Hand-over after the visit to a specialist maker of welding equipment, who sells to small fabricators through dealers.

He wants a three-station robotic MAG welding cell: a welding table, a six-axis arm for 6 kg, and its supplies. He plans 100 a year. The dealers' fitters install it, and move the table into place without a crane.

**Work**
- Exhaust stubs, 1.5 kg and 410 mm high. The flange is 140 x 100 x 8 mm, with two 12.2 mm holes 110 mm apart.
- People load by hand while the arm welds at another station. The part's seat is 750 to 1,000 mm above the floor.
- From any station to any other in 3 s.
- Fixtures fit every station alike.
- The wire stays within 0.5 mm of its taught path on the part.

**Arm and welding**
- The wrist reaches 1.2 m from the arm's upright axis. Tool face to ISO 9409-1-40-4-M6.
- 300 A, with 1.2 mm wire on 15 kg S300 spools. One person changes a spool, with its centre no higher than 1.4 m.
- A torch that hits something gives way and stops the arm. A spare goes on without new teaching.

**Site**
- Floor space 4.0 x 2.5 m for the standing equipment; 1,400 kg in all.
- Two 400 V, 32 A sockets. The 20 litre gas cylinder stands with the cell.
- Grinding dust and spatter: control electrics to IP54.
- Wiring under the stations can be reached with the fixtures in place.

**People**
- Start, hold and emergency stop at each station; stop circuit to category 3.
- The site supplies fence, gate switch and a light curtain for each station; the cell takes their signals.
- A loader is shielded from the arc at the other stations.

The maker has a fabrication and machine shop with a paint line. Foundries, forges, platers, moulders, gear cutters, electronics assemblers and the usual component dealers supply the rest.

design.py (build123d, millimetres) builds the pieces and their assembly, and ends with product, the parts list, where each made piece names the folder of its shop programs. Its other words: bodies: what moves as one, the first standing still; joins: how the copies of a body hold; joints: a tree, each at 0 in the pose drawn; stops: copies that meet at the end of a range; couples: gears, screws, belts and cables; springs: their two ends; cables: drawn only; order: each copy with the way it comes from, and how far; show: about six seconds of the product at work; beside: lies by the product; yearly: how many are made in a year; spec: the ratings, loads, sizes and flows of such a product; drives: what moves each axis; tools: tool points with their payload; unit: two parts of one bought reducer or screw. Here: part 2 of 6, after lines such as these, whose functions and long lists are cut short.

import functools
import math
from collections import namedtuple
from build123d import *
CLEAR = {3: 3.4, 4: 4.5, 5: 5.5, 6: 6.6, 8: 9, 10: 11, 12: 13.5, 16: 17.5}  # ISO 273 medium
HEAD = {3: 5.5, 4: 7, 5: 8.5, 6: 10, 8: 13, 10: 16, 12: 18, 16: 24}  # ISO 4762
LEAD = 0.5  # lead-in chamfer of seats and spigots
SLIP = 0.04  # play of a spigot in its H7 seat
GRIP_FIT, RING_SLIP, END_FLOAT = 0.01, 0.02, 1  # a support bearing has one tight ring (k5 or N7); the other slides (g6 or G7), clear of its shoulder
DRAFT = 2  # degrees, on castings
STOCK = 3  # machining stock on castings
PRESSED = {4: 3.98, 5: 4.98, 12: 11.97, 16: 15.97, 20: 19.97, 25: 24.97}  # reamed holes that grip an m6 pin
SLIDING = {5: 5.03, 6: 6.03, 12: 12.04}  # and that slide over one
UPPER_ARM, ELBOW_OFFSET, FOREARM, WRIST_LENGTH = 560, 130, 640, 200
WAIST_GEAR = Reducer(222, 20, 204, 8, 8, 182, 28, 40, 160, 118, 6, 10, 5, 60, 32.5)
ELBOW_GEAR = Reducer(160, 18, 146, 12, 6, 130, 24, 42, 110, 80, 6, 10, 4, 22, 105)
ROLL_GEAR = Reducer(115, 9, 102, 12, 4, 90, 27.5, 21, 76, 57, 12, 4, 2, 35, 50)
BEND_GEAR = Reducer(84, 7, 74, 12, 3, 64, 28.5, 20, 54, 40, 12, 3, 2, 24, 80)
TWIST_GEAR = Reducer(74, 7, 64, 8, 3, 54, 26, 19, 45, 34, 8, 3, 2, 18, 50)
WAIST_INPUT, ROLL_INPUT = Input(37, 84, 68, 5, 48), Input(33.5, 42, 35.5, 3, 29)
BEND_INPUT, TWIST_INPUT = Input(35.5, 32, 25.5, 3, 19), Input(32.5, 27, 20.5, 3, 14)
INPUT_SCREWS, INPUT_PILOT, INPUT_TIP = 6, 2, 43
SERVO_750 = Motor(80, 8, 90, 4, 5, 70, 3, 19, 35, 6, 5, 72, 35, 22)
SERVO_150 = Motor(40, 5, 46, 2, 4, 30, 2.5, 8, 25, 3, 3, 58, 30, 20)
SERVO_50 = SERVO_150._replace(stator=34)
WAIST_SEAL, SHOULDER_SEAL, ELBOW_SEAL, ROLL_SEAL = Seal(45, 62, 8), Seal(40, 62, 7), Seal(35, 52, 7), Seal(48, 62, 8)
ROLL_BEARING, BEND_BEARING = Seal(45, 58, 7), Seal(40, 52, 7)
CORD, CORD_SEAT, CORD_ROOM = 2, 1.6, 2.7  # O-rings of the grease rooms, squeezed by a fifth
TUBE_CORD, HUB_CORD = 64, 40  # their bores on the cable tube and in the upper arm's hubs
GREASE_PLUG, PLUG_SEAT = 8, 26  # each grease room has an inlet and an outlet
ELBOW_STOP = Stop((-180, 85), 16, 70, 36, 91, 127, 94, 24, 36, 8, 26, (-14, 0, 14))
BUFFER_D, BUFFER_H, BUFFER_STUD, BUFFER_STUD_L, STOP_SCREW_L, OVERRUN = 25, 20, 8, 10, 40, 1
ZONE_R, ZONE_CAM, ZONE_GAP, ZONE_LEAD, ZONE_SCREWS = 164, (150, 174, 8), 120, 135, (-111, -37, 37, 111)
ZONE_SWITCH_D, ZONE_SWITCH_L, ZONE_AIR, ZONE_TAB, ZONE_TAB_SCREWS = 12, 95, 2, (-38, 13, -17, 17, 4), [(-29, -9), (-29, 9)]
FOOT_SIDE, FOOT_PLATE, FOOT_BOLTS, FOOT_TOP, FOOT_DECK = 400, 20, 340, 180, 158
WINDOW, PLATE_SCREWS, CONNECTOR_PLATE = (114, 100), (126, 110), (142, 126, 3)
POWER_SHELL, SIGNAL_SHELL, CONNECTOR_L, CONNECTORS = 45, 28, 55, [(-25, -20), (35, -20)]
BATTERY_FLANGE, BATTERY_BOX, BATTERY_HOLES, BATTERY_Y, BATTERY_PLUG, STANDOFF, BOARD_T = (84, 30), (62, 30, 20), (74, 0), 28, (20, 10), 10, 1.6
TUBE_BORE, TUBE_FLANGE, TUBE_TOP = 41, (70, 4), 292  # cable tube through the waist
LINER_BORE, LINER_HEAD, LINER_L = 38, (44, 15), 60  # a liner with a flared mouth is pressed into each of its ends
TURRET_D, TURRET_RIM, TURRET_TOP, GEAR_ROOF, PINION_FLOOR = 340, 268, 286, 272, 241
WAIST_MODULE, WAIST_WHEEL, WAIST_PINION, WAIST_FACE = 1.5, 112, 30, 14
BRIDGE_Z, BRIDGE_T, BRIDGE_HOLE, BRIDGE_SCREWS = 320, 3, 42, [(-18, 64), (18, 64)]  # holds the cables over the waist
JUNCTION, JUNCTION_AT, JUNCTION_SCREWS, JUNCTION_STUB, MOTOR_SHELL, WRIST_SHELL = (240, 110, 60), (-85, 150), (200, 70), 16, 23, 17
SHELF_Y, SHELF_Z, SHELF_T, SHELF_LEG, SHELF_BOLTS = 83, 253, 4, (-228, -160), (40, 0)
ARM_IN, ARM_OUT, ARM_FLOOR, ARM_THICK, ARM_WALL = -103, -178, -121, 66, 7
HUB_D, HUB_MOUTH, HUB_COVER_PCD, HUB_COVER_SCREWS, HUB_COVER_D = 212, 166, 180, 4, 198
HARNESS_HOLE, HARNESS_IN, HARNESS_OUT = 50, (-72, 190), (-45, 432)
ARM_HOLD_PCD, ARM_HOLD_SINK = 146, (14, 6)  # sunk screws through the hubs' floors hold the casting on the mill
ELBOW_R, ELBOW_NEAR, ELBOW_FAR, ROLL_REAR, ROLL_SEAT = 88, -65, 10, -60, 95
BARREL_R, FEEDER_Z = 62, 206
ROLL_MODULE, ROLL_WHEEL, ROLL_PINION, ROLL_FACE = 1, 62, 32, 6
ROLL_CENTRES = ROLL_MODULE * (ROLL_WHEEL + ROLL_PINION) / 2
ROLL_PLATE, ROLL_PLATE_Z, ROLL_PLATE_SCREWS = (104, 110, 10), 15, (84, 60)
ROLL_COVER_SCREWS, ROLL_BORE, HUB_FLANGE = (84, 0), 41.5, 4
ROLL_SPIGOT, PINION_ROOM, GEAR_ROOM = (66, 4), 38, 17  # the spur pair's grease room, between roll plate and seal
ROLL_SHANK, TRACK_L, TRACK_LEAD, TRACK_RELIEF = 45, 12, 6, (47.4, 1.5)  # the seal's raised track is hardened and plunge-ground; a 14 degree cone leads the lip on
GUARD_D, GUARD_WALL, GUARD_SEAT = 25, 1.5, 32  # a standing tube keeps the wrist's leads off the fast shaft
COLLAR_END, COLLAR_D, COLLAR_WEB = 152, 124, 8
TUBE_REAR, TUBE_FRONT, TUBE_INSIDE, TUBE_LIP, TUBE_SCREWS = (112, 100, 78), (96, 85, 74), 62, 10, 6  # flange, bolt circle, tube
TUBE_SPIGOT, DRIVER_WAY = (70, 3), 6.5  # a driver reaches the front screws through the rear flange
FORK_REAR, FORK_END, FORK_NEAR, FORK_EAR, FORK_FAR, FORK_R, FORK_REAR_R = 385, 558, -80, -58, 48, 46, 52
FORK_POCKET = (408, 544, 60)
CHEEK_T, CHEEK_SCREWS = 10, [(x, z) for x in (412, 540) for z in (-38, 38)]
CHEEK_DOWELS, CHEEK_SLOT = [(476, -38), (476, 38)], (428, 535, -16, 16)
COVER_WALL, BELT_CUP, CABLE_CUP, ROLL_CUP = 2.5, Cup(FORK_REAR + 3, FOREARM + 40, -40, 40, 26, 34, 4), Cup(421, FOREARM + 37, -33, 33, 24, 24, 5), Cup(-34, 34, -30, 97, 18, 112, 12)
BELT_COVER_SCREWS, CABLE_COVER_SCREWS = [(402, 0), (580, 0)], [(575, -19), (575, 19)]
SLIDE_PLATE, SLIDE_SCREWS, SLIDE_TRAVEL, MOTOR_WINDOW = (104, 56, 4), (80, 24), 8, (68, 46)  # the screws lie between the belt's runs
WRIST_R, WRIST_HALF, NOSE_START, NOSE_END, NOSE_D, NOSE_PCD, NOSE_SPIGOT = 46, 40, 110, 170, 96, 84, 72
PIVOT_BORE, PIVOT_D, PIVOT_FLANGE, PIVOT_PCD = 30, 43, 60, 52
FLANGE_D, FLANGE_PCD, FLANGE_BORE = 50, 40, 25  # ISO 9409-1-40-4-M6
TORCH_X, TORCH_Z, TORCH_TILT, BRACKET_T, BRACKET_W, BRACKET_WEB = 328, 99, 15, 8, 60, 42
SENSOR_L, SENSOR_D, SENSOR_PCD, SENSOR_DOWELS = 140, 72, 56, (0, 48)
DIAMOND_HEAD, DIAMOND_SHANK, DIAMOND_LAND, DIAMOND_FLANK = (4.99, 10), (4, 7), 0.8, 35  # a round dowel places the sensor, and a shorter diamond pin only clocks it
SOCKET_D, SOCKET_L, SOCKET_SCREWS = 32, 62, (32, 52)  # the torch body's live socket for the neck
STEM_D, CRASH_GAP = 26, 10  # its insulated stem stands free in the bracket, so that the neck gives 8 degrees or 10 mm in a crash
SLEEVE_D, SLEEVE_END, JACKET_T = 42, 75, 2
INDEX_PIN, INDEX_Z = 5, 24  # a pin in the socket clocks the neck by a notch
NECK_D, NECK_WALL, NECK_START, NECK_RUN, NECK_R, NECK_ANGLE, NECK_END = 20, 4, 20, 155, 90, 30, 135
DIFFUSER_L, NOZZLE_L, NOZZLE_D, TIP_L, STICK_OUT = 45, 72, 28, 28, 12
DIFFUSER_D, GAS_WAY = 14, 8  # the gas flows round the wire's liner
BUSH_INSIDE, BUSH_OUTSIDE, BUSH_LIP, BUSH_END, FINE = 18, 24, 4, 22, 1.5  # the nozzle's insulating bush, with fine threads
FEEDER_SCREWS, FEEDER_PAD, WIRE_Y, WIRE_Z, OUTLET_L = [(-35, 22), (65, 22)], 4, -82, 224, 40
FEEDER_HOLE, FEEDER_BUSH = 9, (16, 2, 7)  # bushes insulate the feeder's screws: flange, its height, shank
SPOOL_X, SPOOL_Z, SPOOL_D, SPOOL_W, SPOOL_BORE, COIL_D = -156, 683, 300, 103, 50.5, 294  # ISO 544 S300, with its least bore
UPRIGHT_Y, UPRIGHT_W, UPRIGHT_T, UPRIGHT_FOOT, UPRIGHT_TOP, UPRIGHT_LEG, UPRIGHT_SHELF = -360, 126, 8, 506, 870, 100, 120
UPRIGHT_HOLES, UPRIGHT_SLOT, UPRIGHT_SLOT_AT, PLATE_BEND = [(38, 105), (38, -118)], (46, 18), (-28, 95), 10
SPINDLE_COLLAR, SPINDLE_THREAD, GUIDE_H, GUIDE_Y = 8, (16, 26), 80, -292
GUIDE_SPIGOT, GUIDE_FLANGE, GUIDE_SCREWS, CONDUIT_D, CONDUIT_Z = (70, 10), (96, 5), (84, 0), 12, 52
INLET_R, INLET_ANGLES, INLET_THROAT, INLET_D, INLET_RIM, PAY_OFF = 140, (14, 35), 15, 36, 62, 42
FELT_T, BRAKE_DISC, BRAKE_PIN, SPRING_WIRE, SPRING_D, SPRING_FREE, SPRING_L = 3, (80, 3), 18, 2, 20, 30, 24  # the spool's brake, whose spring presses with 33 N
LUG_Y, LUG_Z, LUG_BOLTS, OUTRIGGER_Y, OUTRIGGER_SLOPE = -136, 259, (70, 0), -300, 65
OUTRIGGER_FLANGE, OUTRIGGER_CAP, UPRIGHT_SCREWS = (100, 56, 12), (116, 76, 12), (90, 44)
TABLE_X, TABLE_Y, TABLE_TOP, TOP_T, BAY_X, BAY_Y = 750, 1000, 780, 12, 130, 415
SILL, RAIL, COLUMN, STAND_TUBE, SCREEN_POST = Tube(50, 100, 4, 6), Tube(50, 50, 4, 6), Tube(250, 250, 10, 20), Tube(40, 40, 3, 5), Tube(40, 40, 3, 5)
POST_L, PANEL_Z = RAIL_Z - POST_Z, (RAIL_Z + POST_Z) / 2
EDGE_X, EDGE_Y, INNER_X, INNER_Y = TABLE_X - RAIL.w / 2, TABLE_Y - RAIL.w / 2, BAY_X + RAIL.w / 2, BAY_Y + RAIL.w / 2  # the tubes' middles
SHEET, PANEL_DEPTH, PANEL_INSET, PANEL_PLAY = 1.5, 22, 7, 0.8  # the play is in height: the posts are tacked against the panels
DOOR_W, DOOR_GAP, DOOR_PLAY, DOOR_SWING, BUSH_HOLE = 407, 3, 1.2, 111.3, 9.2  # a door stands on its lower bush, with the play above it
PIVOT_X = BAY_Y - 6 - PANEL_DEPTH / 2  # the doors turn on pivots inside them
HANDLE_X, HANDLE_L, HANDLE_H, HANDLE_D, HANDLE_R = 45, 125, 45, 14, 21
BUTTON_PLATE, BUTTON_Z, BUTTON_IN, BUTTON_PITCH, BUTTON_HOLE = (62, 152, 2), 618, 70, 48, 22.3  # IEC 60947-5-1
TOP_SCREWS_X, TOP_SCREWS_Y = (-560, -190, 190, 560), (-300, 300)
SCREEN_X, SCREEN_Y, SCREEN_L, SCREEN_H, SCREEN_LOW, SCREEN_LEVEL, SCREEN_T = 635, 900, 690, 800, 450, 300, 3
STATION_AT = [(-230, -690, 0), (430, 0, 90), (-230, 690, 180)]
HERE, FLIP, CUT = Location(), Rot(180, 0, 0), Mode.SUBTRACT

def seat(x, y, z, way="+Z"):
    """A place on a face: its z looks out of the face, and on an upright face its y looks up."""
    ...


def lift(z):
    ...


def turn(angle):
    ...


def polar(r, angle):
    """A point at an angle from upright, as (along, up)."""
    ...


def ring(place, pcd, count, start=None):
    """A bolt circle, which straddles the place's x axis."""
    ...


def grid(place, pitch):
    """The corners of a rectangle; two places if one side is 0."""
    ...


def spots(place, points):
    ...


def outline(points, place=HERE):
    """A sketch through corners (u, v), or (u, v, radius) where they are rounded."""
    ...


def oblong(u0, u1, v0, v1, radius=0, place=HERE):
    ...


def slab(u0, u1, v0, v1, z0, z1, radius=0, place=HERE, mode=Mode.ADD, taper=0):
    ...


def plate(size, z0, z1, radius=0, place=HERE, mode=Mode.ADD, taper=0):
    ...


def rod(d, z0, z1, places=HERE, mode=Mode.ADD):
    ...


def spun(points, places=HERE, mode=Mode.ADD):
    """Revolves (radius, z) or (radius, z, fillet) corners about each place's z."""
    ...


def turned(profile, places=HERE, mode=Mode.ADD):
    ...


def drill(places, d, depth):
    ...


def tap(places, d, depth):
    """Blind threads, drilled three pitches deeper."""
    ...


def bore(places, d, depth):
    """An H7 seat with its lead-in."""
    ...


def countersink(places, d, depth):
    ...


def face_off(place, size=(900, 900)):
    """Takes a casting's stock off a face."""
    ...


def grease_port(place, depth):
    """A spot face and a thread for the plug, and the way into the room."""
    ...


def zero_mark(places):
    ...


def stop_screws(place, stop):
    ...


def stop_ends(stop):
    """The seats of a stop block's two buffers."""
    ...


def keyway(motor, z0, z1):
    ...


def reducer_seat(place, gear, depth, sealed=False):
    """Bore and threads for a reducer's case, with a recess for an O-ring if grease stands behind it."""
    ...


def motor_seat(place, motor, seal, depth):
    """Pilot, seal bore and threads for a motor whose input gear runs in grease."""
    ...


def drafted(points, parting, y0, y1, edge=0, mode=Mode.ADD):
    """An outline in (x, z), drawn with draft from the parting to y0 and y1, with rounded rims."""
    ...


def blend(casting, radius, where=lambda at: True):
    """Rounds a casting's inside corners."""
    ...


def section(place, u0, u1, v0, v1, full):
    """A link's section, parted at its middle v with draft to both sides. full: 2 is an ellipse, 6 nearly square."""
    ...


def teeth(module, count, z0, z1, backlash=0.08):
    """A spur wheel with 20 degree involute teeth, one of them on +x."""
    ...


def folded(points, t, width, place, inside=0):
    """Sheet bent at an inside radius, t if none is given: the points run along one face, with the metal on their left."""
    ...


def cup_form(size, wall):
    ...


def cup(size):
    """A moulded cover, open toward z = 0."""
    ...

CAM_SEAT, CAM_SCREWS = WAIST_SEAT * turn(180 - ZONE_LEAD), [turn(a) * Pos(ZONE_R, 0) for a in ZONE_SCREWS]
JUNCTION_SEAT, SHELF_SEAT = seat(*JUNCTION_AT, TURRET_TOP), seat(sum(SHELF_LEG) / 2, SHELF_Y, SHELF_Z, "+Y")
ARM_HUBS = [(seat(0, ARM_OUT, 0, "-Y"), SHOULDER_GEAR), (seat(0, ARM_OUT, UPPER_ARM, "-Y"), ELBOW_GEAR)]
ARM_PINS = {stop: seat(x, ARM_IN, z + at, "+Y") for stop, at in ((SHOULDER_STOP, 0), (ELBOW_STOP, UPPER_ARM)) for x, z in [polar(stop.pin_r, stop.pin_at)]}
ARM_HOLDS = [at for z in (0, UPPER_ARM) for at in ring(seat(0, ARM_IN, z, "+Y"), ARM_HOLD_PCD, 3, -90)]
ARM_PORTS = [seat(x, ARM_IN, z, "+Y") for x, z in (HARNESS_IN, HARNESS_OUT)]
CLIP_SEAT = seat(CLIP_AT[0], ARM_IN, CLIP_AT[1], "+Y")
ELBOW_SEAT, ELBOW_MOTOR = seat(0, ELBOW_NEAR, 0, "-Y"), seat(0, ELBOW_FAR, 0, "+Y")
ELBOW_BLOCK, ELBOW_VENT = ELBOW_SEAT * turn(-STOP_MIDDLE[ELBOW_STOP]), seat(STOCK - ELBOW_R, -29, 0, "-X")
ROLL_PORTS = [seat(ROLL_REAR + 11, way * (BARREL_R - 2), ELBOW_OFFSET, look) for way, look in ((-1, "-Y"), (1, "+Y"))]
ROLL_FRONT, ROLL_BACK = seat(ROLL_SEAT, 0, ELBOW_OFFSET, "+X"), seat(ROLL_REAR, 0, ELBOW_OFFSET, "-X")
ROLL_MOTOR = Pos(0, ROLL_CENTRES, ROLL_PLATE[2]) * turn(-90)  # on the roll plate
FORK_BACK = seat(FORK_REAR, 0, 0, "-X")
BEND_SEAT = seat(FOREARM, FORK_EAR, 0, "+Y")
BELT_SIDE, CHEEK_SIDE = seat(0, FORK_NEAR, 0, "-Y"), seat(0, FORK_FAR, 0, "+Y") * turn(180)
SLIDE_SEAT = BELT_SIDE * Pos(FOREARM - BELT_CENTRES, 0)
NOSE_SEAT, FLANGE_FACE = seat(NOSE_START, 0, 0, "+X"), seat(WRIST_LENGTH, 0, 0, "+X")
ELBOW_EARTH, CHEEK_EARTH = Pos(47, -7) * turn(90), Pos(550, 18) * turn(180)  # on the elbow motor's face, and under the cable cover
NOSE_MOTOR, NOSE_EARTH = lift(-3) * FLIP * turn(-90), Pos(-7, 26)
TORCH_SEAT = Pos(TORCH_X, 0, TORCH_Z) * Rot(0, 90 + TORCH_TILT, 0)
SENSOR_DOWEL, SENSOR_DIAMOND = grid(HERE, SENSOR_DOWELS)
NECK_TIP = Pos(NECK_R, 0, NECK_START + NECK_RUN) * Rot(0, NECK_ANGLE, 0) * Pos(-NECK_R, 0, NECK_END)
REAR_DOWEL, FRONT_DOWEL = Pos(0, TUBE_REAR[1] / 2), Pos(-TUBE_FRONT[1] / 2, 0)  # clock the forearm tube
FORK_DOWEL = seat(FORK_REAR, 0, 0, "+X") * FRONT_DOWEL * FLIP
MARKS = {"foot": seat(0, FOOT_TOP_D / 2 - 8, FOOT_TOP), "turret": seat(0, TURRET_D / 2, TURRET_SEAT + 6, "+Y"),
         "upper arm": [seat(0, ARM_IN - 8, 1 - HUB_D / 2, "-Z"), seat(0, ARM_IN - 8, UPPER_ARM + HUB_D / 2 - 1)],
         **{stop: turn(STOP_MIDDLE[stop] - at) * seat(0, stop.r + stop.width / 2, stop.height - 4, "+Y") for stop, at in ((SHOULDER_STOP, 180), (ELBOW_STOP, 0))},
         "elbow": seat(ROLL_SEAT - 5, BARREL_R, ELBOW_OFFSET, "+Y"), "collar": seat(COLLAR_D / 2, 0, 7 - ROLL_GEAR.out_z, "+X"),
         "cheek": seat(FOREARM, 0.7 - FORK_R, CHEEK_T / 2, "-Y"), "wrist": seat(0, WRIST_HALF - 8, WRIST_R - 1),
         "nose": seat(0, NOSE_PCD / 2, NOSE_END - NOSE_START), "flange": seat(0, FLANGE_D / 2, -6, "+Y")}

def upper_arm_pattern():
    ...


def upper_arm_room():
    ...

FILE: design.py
def make_upper_arm():
    depth = ARM_IN - ARM_OUT
    with BuildPart() as arm:
        add(upper_arm_pattern())
        add(upper_arm_room(), mode=CUT)
        for hub, gear in ARM_HUBS:
            inner, floor = hub * lift(-depth) * FLIP, hub * lift(ARM_OUT - ARM_FLOOR)
            face_off(hub, (300, 300))
            face_off(inner, (300, 300))
            bore(inner, gear.out_d, gear.pilot)
            drill(inner * lift(-gear.pilot), HUB_CORD + 2 * CORD, CORD_SEAT)
            bore(hub, HUB_MOUTH, 17)
            rod(gear.out_pcd + 26, 0, 5, floor, CUT)
            drill(ring(floor, gear.out_pcd, gear.out_count), CLEAR[gear.out_screw], 20)
            drill(floor, GREASE_PLUG, 20)
            tap(ring(hub, HUB_COVER_PCD, HUB_COVER_SCREWS), 4, 8)
        for stop, pin in ARM_PINS.items():
            drill(pin, PRESSED[stop.pin], stop.seat)
        wide, deep = ARM_HOLD_SINK
        turned([(0, 0), (wide, 0), (wide, -deep), (CLEAR[6], -deep - 0.3 * (wide - CLEAR[6])), (CLEAR[6], -22), (0, -22)], ARM_HOLDS, CUT)
        zero_mark(MARKS["upper arm"])
        face_off(CLIP_SEAT, (30, 30))
        drill(CLIP_SEAT, 5, 18)
        drill(ARM_PORTS, HARNESS_HOLE, 20)
    return arm.part


@functools.cache
def elbow_pattern():
    z, r = ELBOW_OFFSET, BARREL_R
    rows = [(ROLL_REAR - 7, 72, 4), (-15, 72, 4), (35, 70, 3.2), (75, 66, 2.3), (ROLL_SEAT + 7, 64, 2.1)]  # x, height over the axis, fullness
    web = [(-ELBOW_R, -ELBOW_R, ELBOW_R - 2), (ELBOW_R, -ELBOW_R, ELBOW_R - 2), (ELBOW_R + 4, 112, 20), (-48, 112, 12), (-ELBOW_R, 52, 70)]
    with BuildPart() as elbow:
        loft([section(seat(x, 0, 0, "+X") * turn(90), z - r - 2, z + high, -r, r, full) for x, high, full in rows])
        drafted([(ROLL_REAR - 5, 0), (ROLL_SEAT + 5, 0), (ROLL_SEAT + 5, 250), (ROLL_REAR - 5, 250)], 0.5, -80, 80, mode=Mode.INTERSECT)
        drafted(web, 0.5, ELBOW_NEAR - STOCK, ELBOW_FAR - 4, 5)
        spun([(0, STOCK), (54, STOCK, 2), (56, -6), (0, -6)], ELBOW_MOTOR)
        drafted([(-50, 175, 6), (80, 175, 6), (80, FEEDER_Z + 4, 6), (-50, FEEDER_Z + 4, 6)], 0.5, -34, 34)
        pocket, floor = ELBOW_GEAR.body / 2 - STOCK, -ELBOW_GEAR.depth
        spun([(0, 5), (pocket, 5), (pocket - 1.5, floor + 1, 3), (pocket - 9, floor + 1, 3), (pocket - 11, -52, 8), (0, -52)], ELBOW_SEAT, CUT)
        blend(elbow, 3, lambda at: not 60 < at.Z < 180)
    return elbow.part


def elbow_room():
    length, front = ROLL_SEAT - ROLL_REAR, ROLL_GEAR.body / 2 - STOCK
    with BuildPart() as room:
        spun([(0, 8), (front, 8), (front, -26), (52, -40, 8), (52, 36 - length, 8), (ROLL_SEAL.bore / 2, 28 - length), (ROLL_SEAL.bore / 2, -8 - length), (0, -8 - length)], ROLL_FRONT)
    return room.part


def make_elbow_housing():
    with BuildPart() as elbow:
        add(elbow_pattern())
        add(elbow_room(), mode=CUT)
        for face in (ELBOW_SEAT, ROLL_FRONT, lift(FEEDER_Z)):
            face_off(face)
        slab(-100, 100, ROLL_PLATE_Z - ROLL_PLATE[1] / 2 - 1, 100, 0, 10, place=ROLL_BACK, mode=CUT)
        rod(116, 0, 2 * STOCK, ELBOW_MOTOR, CUT)
        reducer_seat(ELBOW_SEAT, ELBOW_GEAR, ELBOW_GEAR.depth + 2, sealed=True)
        motor_seat(ELBOW_MOTOR, SERVO_750, ELBOW_SEAL, 26)
        tap(ELBOW_MOTOR * ELBOW_EARTH, 4, 8)
        tap(stop_screws(ELBOW_BLOCK, ELBOW_STOP), ELBOW_STOP.screw, STOP_SCREW_L - ELBOW_STOP.grip + 2)
        grease_port(ELBOW_VENT, 38)
        reducer_seat(ROLL_FRONT, ROLL_GEAR, ROLL_GEAR.depth + 5)
        bore(ROLL_BACK, ROLL_SPIGOT[0], GEAR_ROOM)
        bore(ROLL_BACK * lift(-GEAR_ROOM), ROLL_SEAL.d, ROLL_SEAL.width)
        drill(ROLL_BACK, ROLL_SEAL.bore + 6, 32)
        drill(ROLL_BACK * Pos(0, ROLL_CENTRES), PINION_ROOM, GEAR_ROOM)
        for port in ROLL_PORTS:
            grease_port(port, 30)
        zero_mark(MARKS["elbow"])
        tap(grid(ROLL_BACK * Pos(0, ROLL_PLATE_Z), ROLL_PLATE_SCREWS), 5, 12)
        tap(spots(lift(FEEDER_Z), FEEDER_SCREWS), 6, 16)
    return elbow.part


@functools.cache
def fork_casting():
    parting, rear, (x0, x1, high) = FORK_EAR - 4, FORK_REAR - 5.8, FORK_POCKET
    with BuildPart() as fork:
        drafted([(rear, -FORK_REAR_R, 8), (FORK_END, -FORK_R - 4, 14), (FORK_END, FORK_R + 4, 14), (rear, FORK_REAR_R, 8)], parting, FORK_NEAR - STOCK, FORK_FAR + STOCK, 3)
        nose = FOREARM + FORK_R
        drafted([(520, -FORK_R, 4), (nose, -FORK_R, FORK_R - 1), (nose, FORK_R, FORK_R - 1), (520, FORK_R, 4)], parting, FORK_NEAR - STOCK, FORK_EAR + STOCK)
        slab(x0, x1, -high / 2 - 2, high / 2 + 2, -STOCK, FORK_FAR - parting - 1, 14, CHEEK_SIDE * FLIP, CUT, DRAFT)
        blend(fork, 4)
    return fork.part


def make_wrist_fork():
    with BuildPart() as fork:
        add(fork_casting())
        for face in (BELT_SIDE * Pos(FORK_END, 0), CHEEK_SIDE * Pos(FORK_END, 0), FORK_BACK):
            face_off(face)
        rod(2 * FORK_R + 10, 0, STOCK + 1, BEND_SEAT, CUT)
        reducer_seat(BEND_SEAT, BEND_GEAR, FORK_EAR - FORK_NEAR)
        plate(MOTOR_WINDOW, -22, 0, 6, SLIDE_SEAT, CUT)
        tap(grid(SLIDE_SEAT, SLIDE_SCREWS), 4, 10)
        tap(spots(BELT_SIDE, BELT_COVER_SCREWS), 4, 10)
        tap(spots(CHEEK_SIDE, CHEEK_SCREWS), 5, 12)
        drill(spots(CHEEK_SIDE, CHEEK_DOWELS), PRESSED[5], 11)
        bore(FORK_BACK, TUBE_SPIGOT[0], TUBE_SPIGOT[1] + 1)
        drill(FORK_BACK, 44, 30)
        tap(ring(FORK_BACK, TUBE_FRONT[1], TUBE_SCREWS), 5, 12)
        drill(FORK_DOWEL, PRESSED[5], 11)
    return fork.part


def wrist_loft(rows):
    return [section(seat(x, 0, 0, "+X") * turn(90), -high, high, -wide, wide, full) for x, high, wide, full in rows]


@functools.cache
def wrist_pattern():
    r, half, end = NOSE_D / 2, WRIST_HALF + STOCK, NOSE_START + 7
    with BuildPart() as wrist:
        loft(wrist_loft([(0, 42, 36, 4), (40, 44, 38, 3.4), (80, r - 1, r - 2, 2.3), (end, r + 0.5, r, 2.05)]))
        drafted([(-60, -80), (end - 2, -80), (end - 2, 80), (-60, 80)], 0.5, -60, 60, mode=Mode.INTERSECT)
        spun([(0, half), (WRIST_R - 1.5, half, 7), (WRIST_R, 0, 100), (WRIST_R - 1.5, -half, 7), (0, -half)], seat(0, 0, 0, "+Y"))
        blend(wrist, 6)
    return wrist.part


@functools.cache
def wrist_room():
    r = NOSE_SPIGOT / 2 - 2
    with BuildPart() as room:
        loft(wrist_loft([(-28, 26, 27, 4), (10, 36, 28, 4), (50, 37, 31, 3.2), (90, r + 1, r, 2.2), (NOSE_START + 8, r, r, 2)]))
    return room.part


def make_wrist_body():
    near, far = seat(0, -WRIST_HALF, 0, "-Y"), seat(0, WRIST_HALF, 0, "+Y")
    with BuildPart() as wrist:
        add(wrist_pattern())
        add(wrist_room(), mode=CUT)
        face_off(NOSE_SEAT)
        rod(2 * WRIST_R + 2, 0, 2 * STOCK, [near, far], CUT)
        bore(near, BEND_GEAR.out_d, BEND_GEAR.pilot)
        drill(ring(near, BEND_GEAR.out_pcd, BEND_GEAR.out_count), CLEAR[3], 11)
        bore(far, BEND_BEARING.d - GRIP_FIT, BEND_BEARING.width)
        drill(far, BEND_BEARING.d - 3, 2 * WRIST_HALF - 10)
        bore(NOSE_SEAT, NOSE_SPIGOT, 5)
        tap(ring(NOSE_SEAT, NOSE_PCD, 4), 4, 12)
        zero_mark(MARKS["wrist"])
    return wrist.part


# ================================================================ arm: turned pieces, each with its section as (diameter, z, chamfer)
TUBE_LENGTH = TUBE_TOP - (FOOT_TOP - WAIST_GEAR.pilot - TUBE_FLANGE[1])
CABLE_TUBE = [(TUBE_BORE, 0, 1), (TUBE_FLANGE[0] - SLIP, 0, LEAD), (TUBE_FLANGE[0] - SLIP, TUBE_FLANGE[1] - CORD_SEAT), (TUBE_CORD, TUBE_FLANGE[1] - CORD_SEAT),
              (TUBE_CORD, TUBE_FLANGE[1]), (WAIST_SEAL.bore, TUBE_FLANGE[1]), (WAIST_SEAL.bore, TUBE_LENGTH, 1), (TUBE_BORE, TUBE_LENGTH, LEAD)]


def make_cable_tube():
    with BuildPart() as tube:
        turned(CABLE_TUBE)
    return tube.part


LINER = [(LINER_BORE, -LINER_L, 0.3), (TUBE_BORE + 0.1, -LINER_L, LEAD), (TUBE_BORE + 0.1, 0), (LINER_HEAD[0], 0), LINER_HEAD,
         (LINER_HEAD[0] - 2, LINER_HEAD[1]), (LINER_BORE + 1.5, LINER_HEAD[1] - 2.5), (LINER_BORE, LINER_HEAD[1] - 8)]


def make_tube_liner():
    with BuildPart() as liner:
        turned(LINER)
    return liner.part


def make_waist_wheel():
    with BuildPart() as wheel:
        teeth(WAIST_MODULE, WAIST_WHEEL, 0, WAIST_FACE)
        bore(FLIP, WAIST_INPUT.d, INPUT_PILOT)
        drill(lift(WAIST_FACE), WAIST_INPUT.bore, WAIST_FACE)
        drill(ring(lift(WAIST_FACE), WAIST_INPUT.pcd, INPUT_SCREWS), CLEAR[WAIST_INPUT.screw], WAIST_FACE)
    return wheel.part


PINION_L, PINION_HUB = SERVO_750.shaft_l - SERVO_750.pilot_h - 1, 34


def make_waist_pinion():
    with BuildPart() as pinion:
        teeth(WAIST_MODULE, WAIST_PINION, 0, WAIST_FACE + 1)
        turned([(0, 1), (PINION_HUB, 1), (PINION_HUB, PINION_L, LEAD), (0, PINION_L)])
        bore(lift(PINION_L), SERVO_750.shaft, PINION_L)
        keyway(SERVO_750, 0, PINION_L)
    return pinion.part


ROLL_HUB_L, ROLL_PINION_HUB = 14, 20
ROLL_SET_Z = (ROLL_FACE + ROLL_HUB_L) / 2 - 0.5
ROLL_PINION_SET = seat(0, ROLL_PINION_HUB / 2, ROLL_SET_Z, "+Y")


def make_roll_pinion():
    with BuildPart() as pinion:
        teeth(ROLL_MODULE, ROLL_PINION, 0, ROLL_FACE)
        turned([(0, 1), (ROLL_PINION_HUB, 1), (ROLL_PINION_HUB, ROLL_HUB_L, LEAD), (0, ROLL_HUB_L)])
        bore(lift(ROLL_HUB_L), SERVO_150.shaft, ROLL_HUB_L)
        keyway(SERVO_150, 0, ROLL_HUB_L)
        drill(ROLL_PINION_SET, 3, ROLL_PINION_HUB / 2)
    return pinion.part


SHAFT_START = ROLL_REAR + ROLL_SPIGOT[1] - ROLL_BEARING.width  # the roll shaft's rear end
SHAFT_L = ROLL_SEAT - ROLL_INPUT.end - SHAFT_START
SHAFT_TEETH = ROLL_REAR - ROLL_PLATE[2] + SERVO_150.shaft_l - ROLL_FACE - SHAFT_START
SHAFT_REAR = [(ROLL_BORE, 0, 0.3), (ROLL_BEARING.bore + GRIP_FIT, 0, LEAD), (ROLL_BEARING.bore + GRIP_FIT, ROLL_BEARING.width), (48, ROLL_BEARING.width), (48, SHAFT_TEETH)]
TRACK_START, TRACK_END = SHAFT_TEETH + ROLL_FACE + TRACK_RELIEF[1], SHAFT_TEETH + ROLL_FACE + TRACK_L
SHAFT_TRACK = [(TRACK_RELIEF[0], SHAFT_TEETH + ROLL_FACE), (TRACK_RELIEF[0], TRACK_START), (ROLL_SEAL.bore, TRACK_START), (ROLL_SEAL.bore, TRACK_END)]
SHAFT_FRONT = [(ROLL_SHANK, TRACK_END + TRACK_LEAD), (ROLL_SHANK, SHAFT_L + INPUT_PILOT, 0.7), (ROLL_INPUT.d, SHAFT_L + INPUT_PILOT, 0.3), (ROLL_INPUT.d, SHAFT_L),
               (ROLL_INPUT.bore, SHAFT_L), (ROLL_INPUT.bore, SHAFT_L - HUB_FLANGE), (ROLL_BORE, SHAFT_L - HUB_FLANGE)]


def make_roll_shaft():  # hollow, with its wheel cut on it
    with BuildPart() as shaft:
        teeth(ROLL_MODULE, ROLL_WHEEL, SHAFT_TEETH, SHAFT_TEETH + ROLL_FACE)
        rod(ROLL_BORE + 1, 0, SHAFT_L, mode=CUT)
        turned(SHAFT_REAR + SHAFT_TRACK + SHAFT_FRONT)
        drill(ring(lift(SHAFT_L), ROLL_INPUT.pcd, INPUT_SCREWS), CLEAR[3], HUB_FLANGE)
    return shaft.part


GUARD_BORE, GUARD_L = GUARD_D - 2 * GUARD_WALL, ROLL_SEAT + ROLL_GEAR.out_z + COLLAR_WEB - ROLL_REAR + ROLL_PLATE[2] - 3
GUARD_BUSH, GUARD_BEARING = ([(GUARD_BORE, 3, 2), (GUARD_SEAT + 4, 3, LEAD), (GUARD_SEAT + 4, 0), (GUARD_SEAT + 0.1, 0), (GUARD_SEAT + 0.1, -COLLAR_WEB, LEAD),
                              (GUARD_D + play, -COLLAR_WEB, LEAD), (GUARD_D + play, -1), (GUARD_BORE, -1)] for play in (-0.1, 0.2))


def make_guard_bush(profile):
    """A smooth mouth for the guard tube: the roll plate's grips the tube, the collar's turns on it."""
    with BuildPart() as bush:
        turned(profile)
    return bush.part


COLLAR_L = COLLAR_END - ROLL_SEAT - ROLL_GEAR.out_z
COLLAR = [(GUARD_SEAT, 0), (ROLL_GEAR.out_d, 0), (ROLL_GEAR.out_d, -ROLL_GEAR.pilot, LEAD), (ROLL_GEAR.flange + 3, -ROLL_GEAR.pilot), (ROLL_GEAR.flange + 3, 2 - ROLL_GEAR.out_z),
          (COLLAR_D, 2 - ROLL_GEAR.out_z, LEAD), (COLLAR_D, COLLAR_WEB), (TUBE_REAR[0], COLLAR_L), (TUBE_SPIGOT[0], COLLAR_L, LEAD), (TUBE_SPIGOT[0], COLLAR_WEB), (GUARD_SEAT, COLLAR_WEB, LEAD)]


def make_forearm_collar():
    with BuildPart() as collar:
        turned(COLLAR)
        drill(ring(lift(COLLAR_WEB), ROLL_GEAR.out_pcd, ROLL_GEAR.out_count), CLEAR[4], COLLAR_WEB)
        tap(ring(lift(COLLAR_L), TUBE_REAR[1], TUBE_SCREWS, 0), 5, 12)
        drill(lift(COLLAR_L) * REAR_DOWEL, PRESSED[5], 11)
        zero_mark(MARKS["collar"])
    return collar.part


FORE_L = FORK_REAR - COLLAR_END
FORE_TUBE = [(TUBE_INSIDE, -TUBE_SPIGOT[1]), (TUBE_SPIGOT[0] - SLIP, -TUBE_SPIGOT[1], LEAD), (TUBE_SPIGOT[0] - SLIP, 0), (TUBE_REAR[0], 0, LEAD), (TUBE_REAR[0], TUBE_LIP), (TUBE_REAR[2], TUBE_LIP),
             (TUBE_REAR[2], 70), (TUBE_FRONT[2], FORE_L - 50), (TUBE_FRONT[2], FORE_L - TUBE_LIP), (TUBE_FRONT[0], FORE_L - TUBE_LIP), (TUBE_FRONT[0], FORE_L, LEAD),
             (TUBE_SPIGOT[0] - SLIP, FORE_L), (TUBE_SPIGOT[0] - SLIP, FORE_L + TUBE_SPIGOT[1], LEAD), (TUBE_INSIDE, FORE_L + TUBE_SPIGOT[1])]


def make_forearm_tube():
    with BuildPart() as tube:
        turned(FORE_TUBE)
        drill(ring(lift(TUBE_LIP), TUBE_REAR[1], TUBE_SCREWS, 0) + ring(lift(FORE_L), TUBE_FRONT[1], TUBE_SCREWS), CLEAR[5], TUBE_LIP)
        drill(ring(lift(TUBE_LIP), TUBE_FRONT[1], TUBE_SCREWS), DRIVER_WAY, TUBE_LIP)
        drill([lift(TUBE_LIP) * REAR_DOWEL, lift(FORE_L) * FRONT_DOWEL], SLIDING[5], TUBE_LIP)
    return tube.part


PIVOT_L = FORK_FAR + CHEEK_T - WRIST_HALF
PIVOT = [(PIVOT_BORE, -PIVOT_L - BEND_BEARING.width, 1), (BEND_BEARING.bore - RING_SLIP, -PIVOT_L - BEND_BEARING.width, LEAD), (BEND_BEARING.bore - RING_SLIP, END_FLOAT - PIVOT_L), (PIVOT_D - SLIP, END_FLOAT - PIVOT_L, 0.3),
         (PIVOT_D - SLIP, 0), (PIVOT_FLANGE, 0), (PIVOT_FLANGE, 3, LEAD), (PIVOT_BORE, 3, 2)]


def make_wrist_pivot():  # hollow, for the twist motor's cable
    with BuildPart() as pivot:
        turned(PIVOT)
        drill(ring(lift(3), PIVOT_PCD, 4), CLEAR[3], 3)
    return pivot.part


NOSE_L = NOSE_END - NOSE_START
NOSE = [(SERVO_50.pilot, -3, LEAD), (NOSE_SPIGOT - SLIP, -3, LEAD), (NOSE_SPIGOT - SLIP, 0), (NOSE_D, 0, LEAD), (NOSE_D, NOSE_L, 1), (TWIST_GEAR.body, NOSE_L, LEAD), (TWIST_GEAR.body, 8), (SERVO_50.pilot, 8)]


def make_wrist_nose():
    """Holds the twist reducer in front and its motor behind."""
    with BuildPart() as nose:
        turned(NOSE)
        tap(ring(lift(NOSE_L), TWIST_GEAR.pcd, TWIST_GEAR.count), 3, 10)
        drill(ring(lift(NOSE_L), NOSE_PCD, 4), 7.5, NOSE_L / 2)
        drill(ring(lift(NOSE_L), NOSE_PCD, 4), CLEAR[4], NOSE_L)
        drill(ring(NOSE_MOTOR, SERVO_50.pcd, SERVO_50.count), 4, 11)
        tap(NOSE_MOTOR * NOSE_EARTH, 4, 7.2)
        zero_mark(MARKS["nose"])
    return nose.part

COUPLING_L = NOSE_L - TWIST_INPUT.end - 1.5 - END_FLOAT  # it slides on the key, clear of the shoulder of the motor's shaft
COUPLING = [(SERVO_50.shaft, -COUPLING_L, LEAD), (14, -COUPLING_L, LEAD), (14, -HUB_FLANGE), (32, -HUB_FLANGE), (32, INPUT_PILOT, LEAD), (TWIST_INPUT.d, INPUT_PILOT, LEAD), (TWIST_INPUT.d, 0), (SERVO_50.shaft, 0)]


def make_twist_coupling():
    with BuildPart() as hub:
        turned(COUPLING)
        keyway(SERVO_50, -COUPLING_L, 0)
        drill(ring(HERE, TWIST_INPUT.pcd, INPUT_SCREWS), CLEAR[3], HUB_FLANGE)
    return hub.part


FLANGE_T = WRIST_LENGTH - NOSE_END - TWIST_GEAR.out_z
FLANGE = [(FLANGE_BORE, 0, LEAD), (FLANGE_D, 0, LEAD), (FLANGE_D, -FLANGE_T - TWIST_GEAR.pilot, LEAD), (TWIST_GEAR.out_d, -FLANGE_T - TWIST_GEAR.pilot, LEAD), (TWIST_GEAR.out_d, -FLANGE_T), (FLANGE_BORE, -FLANGE_T)]
FLANGE_PIN = Pos(0, -FLANGE_PCD / 2)


def make_tool_flange():
    with BuildPart() as flange:
        turned(FLANGE)
        screws = ring(HERE, TWIST_GEAR.out_pcd, TWIST_GEAR.out_count)
        drill(screws, 6, 4)
        drill(screws, CLEAR[3], FLANGE_T)
        drill(ring(HERE, FLANGE_PCD, 4), 6, FLANGE_T + TWIST_GEAR.pilot)
        drill(FLANGE_PIN, 6, FLANGE_T + TWIST_GEAR.pilot)  # 6 H7; the pin is glued in
        zero_mark(MARKS["flange"])
    return flange.part


# ================================================================ arm: plates and covers
def make_roll_plate():
    """Closes the elbow housing; holds the roll motor and the roll shaft's bearing."""
    thick, middle = ROLL_PLATE[2], Pos(0, ROLL_PLATE_Z)
    with BuildPart() as lid:
        plate(ROLL_PLATE, 0, thick, 16, middle)
        rod(ROLL_SPIGOT[0] - SLIP, -ROLL_SPIGOT[1], 0)
        bore(lift(-ROLL_SPIGOT[1]) * FLIP, ROLL_BEARING.d + RING_SLIP, ROLL_BEARING.width + END_FLOAT)
        bore(lift(thick), GUARD_SEAT, thick)
        bore(ROLL_MOTOR, SERVO_150.pilot, SERVO_150.pilot_h + LEAD)
        drill(ROLL_MOTOR, SERVO_150.shaft + 5, thick)
        tap(ring(ROLL_MOTOR, SERVO_150.pcd, SERVO_150.count)[:1], 4, 8.5)
        drill(ring(ROLL_MOTOR, SERVO_150.pcd, SERVO_150.count)[1:] + grid(middle * lift(thick), ROLL_COVER_SCREWS), 4, thick)
        drill(grid(middle * lift(thick), ROLL_PLATE_SCREWS), CLEAR[5], thick)
    return lid.part


def make_stop_block(stop):
    with BuildPart() as block:
        rod(2 * stop.r + stop.width, 0, stop.height)
        rod(2 * stop.r - stop.width, 0, stop.height, mode=CUT)
        for end in stop_ends(stop):
            split(bisect_by=Plane(end), keep=Keep.BOTTOM)
        tap(stop_ends(stop), BUFFER_STUD, BUFFER_STUD_L + 2)
        screws = stop_screws(lift(stop.height), stop)
        drill(screws, HEAD[stop.screw] + 1.5, stop.height - stop.grip)
        drill(screws, CLEAR[stop.screw], stop.height)
        zero_mark(MARKS[stop])
    return block.part


def make_fork_cheek():
    nose = FOREARM + FORK_R
    with BuildPart() as cheek:
        extrude(outline([(FORK_REAR + 2, -FORK_R - 1, 8), (nose, -FORK_R + 1, FORK_R - 2), (nose, FORK_R - 1, FORK_R - 2), (FORK_REAR + 2, FORK_R + 1, 8)]), CHEEK_T)
        top = lift(CHEEK_T)
        bore(top * Pos(FOREARM, 0), PIVOT_D, CHEEK_T)
        slab(*CHEEK_SLOT, 0, CHEEK_T, 10, mode=CUT)  # cable way, over the bend motor's plug
        drill(spots(top, CHEEK_SCREWS), CLEAR[5], CHEEK_T)
        drill(spots(top, CHEEK_DOWELS), SLIDING[5], CHEEK_T)
        zero_mark(MARKS["cheek"])
        drill(spots(top, CABLE_COVER_SCREWS) + [top * CHEEK_EARTH], 4, CHEEK_T)
        drill(ring(top * Pos(FOREARM, 0), PIVOT_PCD, 4), 3, CHEEK_T)
    return cheek.part


def make_slide_plate():
    """The bend motor's plate, whose slots tension the belt."""
    thick = SLIDE_PLATE[2]
    with BuildPart() as slide:
        plate(SLIDE_PLATE, 0, thick, 5)
        drill(lift(thick), SERVO_150.pilot + 0.3, thick)
        drill(ring(FLIP, SERVO_150.pcd, SERVO_150.count), 4, thick)
        with BuildSketch():
            with Locations(*grid(HERE, SLIDE_SCREWS)):
                SlotCenterToCenter(SLIDE_TRAVEL, CLEAR[4])
        extrude(amount=thick, mode=CUT)
    return slide.part


def make_connector_plate():
    thick = CONNECTOR_PLATE[2]
    with BuildPart() as lid:
        plate(CONNECTOR_PLATE, 0, thick, 6)
        drill(grid(lift(thick), PLATE_SCREWS), CLEAR[5], thick)
        for at, shell in zip(spots(lift(thick), CONNECTORS), (POWER_SHELL, SIGNAL_SHELL)):
            drill(at, shell + 0.4, thick)
        drill(grid(Pos(0, BATTERY_Y, thick), BATTERY_HOLES), 3, thick)
    return lid.part


def make_harness_bridge():
    with BuildPart() as bridge:
        folded([(-30, BRIDGE_Z), (42, BRIDGE_Z), (42, TURRET_TOP), (76, TURRET_TOP)], BRIDGE_T, 60, seat(0, 0, 0, "+X"))
        drill(lift(BRIDGE_Z + BRIDGE_T), BRIDGE_HOLE, BRIDGE_T)
        drill(spots(lift(TURRET_TOP + BRIDGE_T), BRIDGE_SCREWS), CLEAR[5], BRIDGE_T)
    return bridge.part


def make_junction_shelf():
    (x0, x1), (x, y), (length, width, _), under = SHELF_LEG, JUNCTION_AT, JUNCTION, TURRET_TOP - SHELF_T
    root, near, far = SHELF_Y + 2 * SHELF_T, y - width / 2, y + width / 2
    with BuildPart() as shelf:
        folded([(far - width / 2, TURRET_TOP), (SHELF_Y, TURRET_TOP), (SHELF_Y, SHELF_Z - 14)], SHELF_T, x1 - x0, seat((x0 + x1) / 2, 0, 0, "+X"))
        extrude(outline([(x0, root), (x1, root), (x1, near), (x + length / 2, near, 10), (x + length / 2, far, 10), (x - length / 2, far, 10), (x0, y)], lift(under)), SHELF_T)
        drill(grid(SHELF_SEAT * lift(SHELF_T), SHELF_BOLTS), CLEAR[8], SHELF_T)
        drill(grid(JUNCTION_SEAT, JUNCTION_SCREWS), CLEAR[5], SHELF_T)
    return shelf.part


def make_zone_cam():
    inner, outer, thick = ZONE_CAM
    with BuildPart() as cam:
        revolve(oblong(inner, outer, 0, thick, place=turn(ZONE_GAP / 2 - 180) * Plane.XZ.location), Axis.Z, 360 - ZONE_GAP)
        countersink([at * lift(thick) for at in CAM_SCREWS], 5, thick)
    return cam.part


def make_zone_tab():
    thick = ZONE_TAB[4]
    with BuildPart() as tab:
        slab(*ZONE_TAB[:4], 0, thick, 5)
        drill(lift(thick), ZONE_SWITCH_D + 0.5, thick)
        drill(spots(lift(thick), ZONE_TAB_SCREWS), CLEAR[5], thick)
    return tab.part


def make_hub_cover():
    r, screws = HUB_COVER_D / 2, ring(HERE, HUB_COVER_PCD, HUB_COVER_SCREWS)
    with BuildPart() as cover:
        spun([(0, 3.5), (33.5, 3.5), (35.5, 5.5), (45, 5.5, 100), (r - 17, 2.7), (r - 16.8, 0), (r, 0), (r - 0.2, 5, 3), (45, 9, 100), (34, 9), (32, 7), (0, 7)])
        rod(9, 3.5, 10, screws, CUT)
        rod(CLEAR[4], 0, 4, screws, CUT)
    return cover.part


def cover_posts(screws, height):
    """Posts inside a side cover, with the screws' heads sunk in them."""
    turned([(0, 0), (12, 0), (12.8, height - 2), (0, height - 2)], screws)
    turned([(0, 0), (CLEAR[4], 0), (CLEAR[4], 4), (8, 4), (9, height), (0, height)], screws, CUT)


def make_belt_cover():
    with BuildPart() as cover:
        cup(BELT_CUP)
        cover_posts(spots(HERE, BELT_COVER_SCREWS), BELT_CUP.height)
    return cover.part


def make_cable_cover():
    with BuildPart() as cover:
        cup(CABLE_CUP)
        cover_posts(spots(HERE, CABLE_COVER_SCREWS), CABLE_CUP.height)
    return cover.part


def roll_cover_notch():  # cable way
    with BuildPart(mode=Mode.PRIVATE) as notch:
        extrude(outline([(-15, 0), (15, 0), (13, 84, 8), (-13, 84, 8)], seat(0, ROLL_CUP.v0, 0, "-Y")), -6)
        add(cup_form(ROLL_CUP, 0), mode=Mode.INTERSECT)
    return notch.part


def make_roll_cover():
    with BuildPart() as cover:
        cup(ROLL_CUP)
        for lug in grid(Pos(0, ROLL_PLATE_Z), ROLL_COVER_SCREWS):
            plate((19, 20), 0, 4, 3, lug, taper=1)
            rod(CLEAR[4], 0, 4, lug, CUT)
        add(roll_cover_notch(), mode=CUT)
    return cover.part


# ================================================================ torch and wire supply
def make_torch_bracket():
    (up_x, up_z), t = polar(1, TORCH_TILT), BRACKET_T
    knee = TORCH_X - (TORCH_Z - BRACKET_WEB) * up_x / up_z
    with BuildPart() as bracket:
        folded([(TORCH_X + 32 * up_x, TORCH_Z + 32 * up_z), (knee, BRACKET_WEB), (WRIST_LENGTH, BRACKET_WEB), (WRIST_LENGTH, -32)], t, BRACKET_W, seat(0, 0, 0, "-Y"), PLATE_BEND)
        drill(ring(FLANGE_FACE * lift(t), FLANGE_PCD, 4), CLEAR[6], t)
        drill(FLANGE_FACE * FLANGE_PIN * lift(t), SLIDING[6], t)
        drill(FLANGE_FACE * lift(t), FLANGE_BORE, t)
        drill(TORCH_SEAT * SENSOR_DOWEL * lift(t), PRESSED[5], t)
        drill(TORCH_SEAT * SENSOR_DIAMOND * lift(t), PRESSED[DIAMOND_SHANK[0]], t)
        drill(ring(TORCH_SEAT * lift(t), SENSOR_PCD, 4), CLEAR[5], t)
        drill(TORCH_SEAT * lift(t), SOCKET_D + 4, t)
    return bracket.part


SPIGOT = [(0, -6), (FLANGE_BORE - RING_SLIP, -6, LEAD), (FLANGE_BORE - RING_SLIP, 1), (FLANGE_BORE + 0.05, 1.5), (FLANGE_BORE + 0.05, BRACKET_T), (0, BRACKET_T)]


def make_bracket_spigot():  # centres the bracket in the flange's recess, ISO 9409-1
    with BuildPart() as spigot:
        turned(SPIGOT)
    return spigot.part


JACKET_D = NECK_D + 2 * JACKET_T
SOCKET_START = BRACKET_T + CRASH_GAP
SLEEVE = [(SOCKET_D + 0.2, SOCKET_START, LEAD), (SLEEVE_D, SOCKET_START), (SLEEVE_D, SLEEVE_END, 4), (JACKET_D + 0.5, SLEEVE_END, LEAD), (JACKET_D + 0.5, SOCKET_L), (SOCKET_D + 0.2, SOCKET_L)]
NECK_SETS = [seat(0, NECK_D / 2 + 8, z, "+Y") for z in SOCKET_SCREWS]
NECK_CAPS, NECK_INDEX = [seat(0, SLEEVE_D / 2, z, "+Y") for z in SOCKET_SCREWS], seat(0, -NECK_D / 2, INDEX_Z, "-Y")


def make_neck_sleeve():
    """Covers the live socket and moves with it; the set screws that clamp the neck stand in its holes, under rubber caps."""
    with BuildPart() as cover:
        turned(SLEEVE)
        drill(NECK_CAPS, 6.2, 8)
    return cover.part


def bent_path(start, run, radius, angle, end):
    """A path up z that bends toward +x."""
    with BuildLine() as path:
        knee = Pos(radius, 0, start + run)
        at = lambda a, along=0: (knee * Rot(0, a, 0) * Pos(-radius, 0, along)).position
        Line((0, 0, start), at(0))
        ThreePointArc(at(0), at(angle / 2), at(angle))
        Line(at(angle), at(angle, end))
    return path.wire()


def index_notch():
    with BuildSketch(NECK_INDEX * Pos(0, -INDEX_PIN)) as notch:
        SlotCenterToCenter(2 * INDEX_PIN, SLIDING[INDEX_PIN], rotation=90)
    return notch.sketch


def make_torch_neck():
    with BuildPart() as neck:
        with BuildSketch(lift(NECK_START)):
            Circle(NECK_D / 2)
            Circle(NECK_D / 2 - NECK_WALL, mode=CUT)
        sweep(path=bent_path(NECK_START, NECK_RUN, NECK_R, NECK_ANGLE, NECK_END))
        drill(NECK_TIP, 14, 18)
        extrude(index_notch(), -NECK_WALL - 1, mode=CUT)
    return neck.part


def make_neck_jacket():
    """Insulates the live neck from the sleeve to the nozzle's bush."""
    start = SOCKET_L + 1
    with BuildPart() as jacket:
        with BuildSketch(lift(start)):
            Circle(JACKET_D / 2)
            Circle(NECK_D / 2, mode=CUT)
        sweep(path=bent_path(start, NECK_START + NECK_RUN - start, NECK_R, NECK_ANGLE, NECK_END))
    return jacket.part


DIFFUSER = [(GAS_WAY, -14), (14, -14, 1.3), (14, -4), (11, -4), (11, 0), (BUSH_INSIDE, 0), (BUSH_INSIDE, 20, 1), (DIFFUSER_D, 20), (DIFFUSER_D, DIFFUSER_L, LEAD), (5, DIFFUSER_L), (5, 29), (GAS_WAY, 28.5)]
GAS_PORTS = [turn(90 * k) * seat(DIFFUSER_D / 2, 0, 26, "+X") for k in range(4)]


def make_gas_diffuser():
    with BuildPart() as diffuser:
        turned(DIFFUSER)
        drill(lift(DIFFUSER_L), 6, 11)
        drill(GAS_PORTS, 3, 5)
    return diffuser.part


BUSH = [(BUSH_INSIDE, 0), (NOZZLE_D, 0), (NOZZLE_D, BUSH_LIP), (22, BUSH_LIP), (22, BUSH_LIP + 3), (BUSH_OUTSIDE, BUSH_LIP + 3), (BUSH_OUTSIDE, BUSH_END, 1), (BUSH_INSIDE, BUSH_END)]
NOZZLE = [(BUSH_OUTSIDE, BUSH_LIP), (NOZZLE_D, BUSH_LIP, LEAD), (NOZZLE_D, NOZZLE_L - 25), (20, NOZZLE_L), (16, NOZZLE_L), (16, NOZZLE_L - 18.9),
          (BUSH_OUTSIDE - FINE, NOZZLE_L - 20.1), (BUSH_OUTSIDE - FINE, BUSH_END + 3), (BUSH_OUTSIDE, BUSH_END + 3)]


def make_nozzle_bush():
    with BuildPart() as bush:
        turned(BUSH)
    return bush.part


def make_gas_nozzle():
    with BuildPart() as nozzle:
        turned(NOZZLE)
    return nozzle.part


SPOOL_SEAT = seat(SPOOL_X, UPRIGHT_Y + UPRIGHT_T, SPOOL_Z, "+Y")
GUIDE_SEAT = seat(SPOOL_X, GUIDE_Y, UPRIGHT_TOP)
CAP_SEAT = seat(SPOOL_X, OUTRIGGER_Y, UPRIGHT_FOOT)
OUTRIGGER_POST = (UPRIGHT_FOOT - OUTRIGGER_CAP[2] - LUG_Z) / math.sin(math.radians(OUTRIGGER_SLOPE))
OUTRIGGER_ARM = LUG_Y - OUTRIGGER_FLANGE[2] - OUTRIGGER_Y - OUTRIGGER_POST * math.cos(math.radians(OUTRIGGER_SLOPE))
OUTRIGGER_ROOT = seat(SPOOL_X, LUG_Y - OUTRIGGER_FLANGE[2], LUG_Z, "-X")
ARM_MITRES, POST_MITRES = (0, -OUTRIGGER_SLOPE / 2), (OUTRIGGER_SLOPE / 2, OUTRIGGER_SLOPE - 90)


def make_outrigger_flange():
    with BuildPart() as flange:
        plate(OUTRIGGER_FLANGE, 0, OUTRIGGER_FLANGE[2], 6)
        rod(CLEAR[12], 0, OUTRIGGER_FLANGE[2], grid(HERE, LUG_BOLTS), CUT)
    return flange.part


def make_outrigger_tube(length, mitres):
    with BuildPart() as tube:
        box_tube(STAND_TUBE, -STAND_TUBE.w, length + STAND_TUBE.w)
        split(bisect_by=Plane((0, 0, 0), z_dir=polar(1, 90 + mitres[0])))
        split(bisect_by=Plane((length, 0, 0), z_dir=polar(1, 270 + mitres[1])))
    return tube.part


def make_outrigger_cap():
    with BuildPart() as cap:
        plate(OUTRIGGER_CAP, 0, OUTRIGGER_CAP[2], 6)
        rod(8, 0, OUTRIGGER_CAP[2], grid(HERE, UPRIGHT_SCREWS), CUT)
    return cap.part


def make_spool_upright():
    with BuildPart() as upright:
        folded([(UPRIGHT_Y + UPRIGHT_SHELF, UPRIGHT_TOP), (UPRIGHT_Y, UPRIGHT_TOP), (UPRIGHT_Y, UPRIGHT_FOOT), (UPRIGHT_Y + UPRIGHT_LEG, UPRIGHT_FOOT)], UPRIGHT_T, UPRIGHT_W, seat(SPOOL_X, 0, 0, "+X"), PLATE_BEND)
        drill(grid(CAP_SEAT * lift(UPRIGHT_T), UPRIGHT_SCREWS), CLEAR[8], UPRIGHT_T)
        drill(SPOOL_SEAT, CLEAR[SPINDLE_THREAD[0]], UPRIGHT_T)
        with BuildSketch(SPOOL_SEAT * Pos(-UPRIGHT_SLOT_AT[0], UPRIGHT_SLOT_AT[1])):
            SlotOverall(*UPRIGHT_SLOT, rotation=90)
        extrude(amount=-UPRIGHT_T, mode=CUT)
        drill(spots(SPOOL_SEAT, [(-x, z) for x, z in UPRIGHT_HOLES]), 26, UPRIGHT_T)
        drill(GUIDE_SEAT, GUIDE_SPIGOT[0] + 1, UPRIGHT_T)
        drill(grid(GUIDE_SEAT, GUIDE_SCREWS), 5, UPRIGHT_T)
    return upright.part


SPINDLE_L, BRAKE_Z = SPINDLE_COLLAR + SPOOL_W - 2, SPINDLE_COLLAR + SPOOL_W + FELT_T - 0.5
SPRING_Z, STUD_END = BRAKE_Z + BRAKE_DISC[1], SPINDLE_L + 51
SPINDLE = [(0, 0), (70, 0, LEAD), (70, SPINDLE_COLLAR), (SPOOL_BORE - 0.4, SPINDLE_COLLAR), (SPOOL_BORE - 0.4, SPINDLE_L, 1), (12, SPINDLE_L), (12, STUD_END, 1.2), (0, STUD_END)]


def make_spool_spindle():
    with BuildPart() as spindle:
        turned(SPINDLE)
        tap(FLIP, *SPINDLE_THREAD)
        turned([(0, 0), (PRESSED[5], 0), (PRESSED[5], -10), (0, -11.5)], Pos(BRAKE_PIN, 0, SPINDLE_L), CUT)
    return spindle.part


def make_spool_washer():
    """Slides on the stud and a pin, and presses the felt on the spool."""
    with BuildPart() as washer:
        rod(BRAKE_DISC[0], 0, BRAKE_DISC[1])
        rod(CLEAR[12], 0, BRAKE_DISC[1], mode=CUT)
        rod(CLEAR[6], 0, BRAKE_DISC[1], Pos(BRAKE_PIN, 0), CUT)
    return washer.part


def bell(angle):
    """(diameter, z) of the bell mouth, where its flank leans by that angle."""
    (z, r), (_, throat), (mouth, _) = (polar(INLET_R, a) for a in (angle, *INLET_ANGLES))
    return INLET_THROAT + 2 * (throat - r), mouth - z - GUIDE_SPIGOT[1]


INLET_END = bell(INLET_ANGLES[0])[1]
INLET = [(INLET_RIM, -GUIDE_SPIGOT[1]), (INLET_RIM, -5), (INLET_D + 0.1, 12), (INLET_D + 0.1, INLET_END, 1)]
GUIDE = [(INLET_RIM + 1, -GUIDE_SPIGOT[1], LEAD), (GUIDE_SPIGOT[0], -GUIDE_SPIGOT[1], LEAD), (GUIDE_SPIGOT[0], 0), (GUIDE_FLANGE[0], 0), (*GUIDE_FLANGE, LEAD), (58, GUIDE_FLANGE[1]), (44, 16), (44, GUIDE_H - 12),
         (24, GUIDE_H), (CONDUIT_D, GUIDE_H), (CONDUIT_D, CONDUIT_Z), (9, CONDUIT_Z), (9, INLET_END + 8), (INLET_THROAT, INLET_END + 8), (INLET_THROAT, INLET_END), (INLET_D, INLET_END), (INLET_D, 13), (INLET_RIM + 1, -4)]
GUIDE_SET = seat(0, 22, CONDUIT_Z + 10, "+Y")  # clamps the conduit


def make_wire_guide():
    """Holds the conduit and the live inlet, and insulates them from the upright."""
    with BuildPart() as guide:
        turned(GUIDE)
        drill(GUIDE_SET, 6, 20)
        drill(grid(lift(GUIDE_FLANGE[1]), GUIDE_SCREWS), CLEAR[5], GUIDE_FLANGE[1])
    return guide.part


def make_wire_inlet():
    flank = [(d / 2, z) for d, z in map(bell, (INLET_ANGLES[0], sum(INLET_ANGLES) / 2, INLET_ANGLES[1]))]
    with BuildPart() as inlet:
        turned([(0, -GUIDE_SPIGOT[1]), *INLET, (0, INLET_END)])
        with BuildSketch(Plane.XZ):
            with BuildLine():
                ThreePointArc(*flank)
                Polyline(flank[2], (0, -GUIDE_SPIGOT[1]), (0, INLET_END), flank[0])
            make_face()
        revolve(axis=Axis.Z, mode=CUT)
    return inlet.part


def make_pinion_washer():
    with BuildPart() as washer:
        rod(26, 0, 2)
        rod(CLEAR[SERVO_750.end_screw], 0, 2, mode=CUT)
    return washer.part


def make_feeder_pad():  # insulates the live feeder from the arm
    with BuildPart() as pad:
        slab(-50, 80, -34, 34, 0, FEEDER_PAD, 4)
        rod(FEEDER_HOLE, 0, FEEDER_PAD, spots(HERE, FEEDER_SCREWS), CUT)
    return pad.part


# ================================================================ table
SIDES = [seat(0, -TABLE_Y, PANEL_Z, "-Y"), seat(TABLE_X, 0, PANEL_Z, "+X"), seat(0, TABLE_Y, PANEL_Z, "+Y")]
SIDES = [side * lift(-PANEL_INSET) for side in SIDES]  # the middle of each pair of doors
BAY_WALLS = [seat((INNER_X - EDGE_X) / 2, -BAY_Y, PANEL_Z, "+Y"), seat(BAY_X, 0, PANEL_Z, "-X"), seat((INNER_X - EDGE_X) / 2, BAY_Y, PANEL_Z, "-Y")]
NARROW, WIDE = EDGE_X - INNER_Y - RAIL.w, EDGE_Y - INNER_Y - RAIL.w  # openings beside the doors
NARROW_X, WIDE_X, BACK_HALF = (EDGE_X + INNER_Y) / 2, (EDGE_Y + INNER_Y) / 2, (EDGE_Y - INNER_Y) / 2
DOOR_PIVOT = (PANEL_DEPTH - DOOR_W) / 2  # from the door's middle
DOOR_X = -PIVOT_X - DOOR_PIVOT
DOORS = [side * turn(a) * Pos(DOOR_X, 0) for side in SIDES for a in (0, 180)]
HUNG_DOORS = [lift(-DOOR_PLAY / 2) * leaf for leaf in DOORS]
DOOR_BUSHES = [seat(DOOR_PIVOT, way * POST_L / 2, -PANEL_DEPTH / 2, look) for way, look in ((-1, "+Y"), (1, "-Y"))]
DOOR_HANDLE = Pos(-HANDLE_X - DOOR_X, 0)
BUTTON_PLATES = [side * Pos(edge - RAIL.w - BUTTON_IN, BUTTON_Z - PANEL_Z) for side, edge in zip(SIDES, (TABLE_X, TABLE_Y, TABLE_X))]
BUTTONS = [(0, BUTTON_PITCH), (0, 0), (0, -BUTTON_PITCH)]
STATIONS = [Pos(x, y, TABLE_TOP) * turn(a) for x, y, a in STATION_AT]
SCREENS = [Pos(SCREEN_X, way * SCREEN_Y, TABLE_TOP) * turn(way * 45) for way in (-1, 1)]
TOP_SCREWS = [(x, way * y) for way in (-1, 1) for x in TOP_SCREWS_X for y in (INNER_Y, EDGE_Y)] + [(x, y) for x in (INNER_X, EDGE_X) for y in TOP_SCREWS_Y]
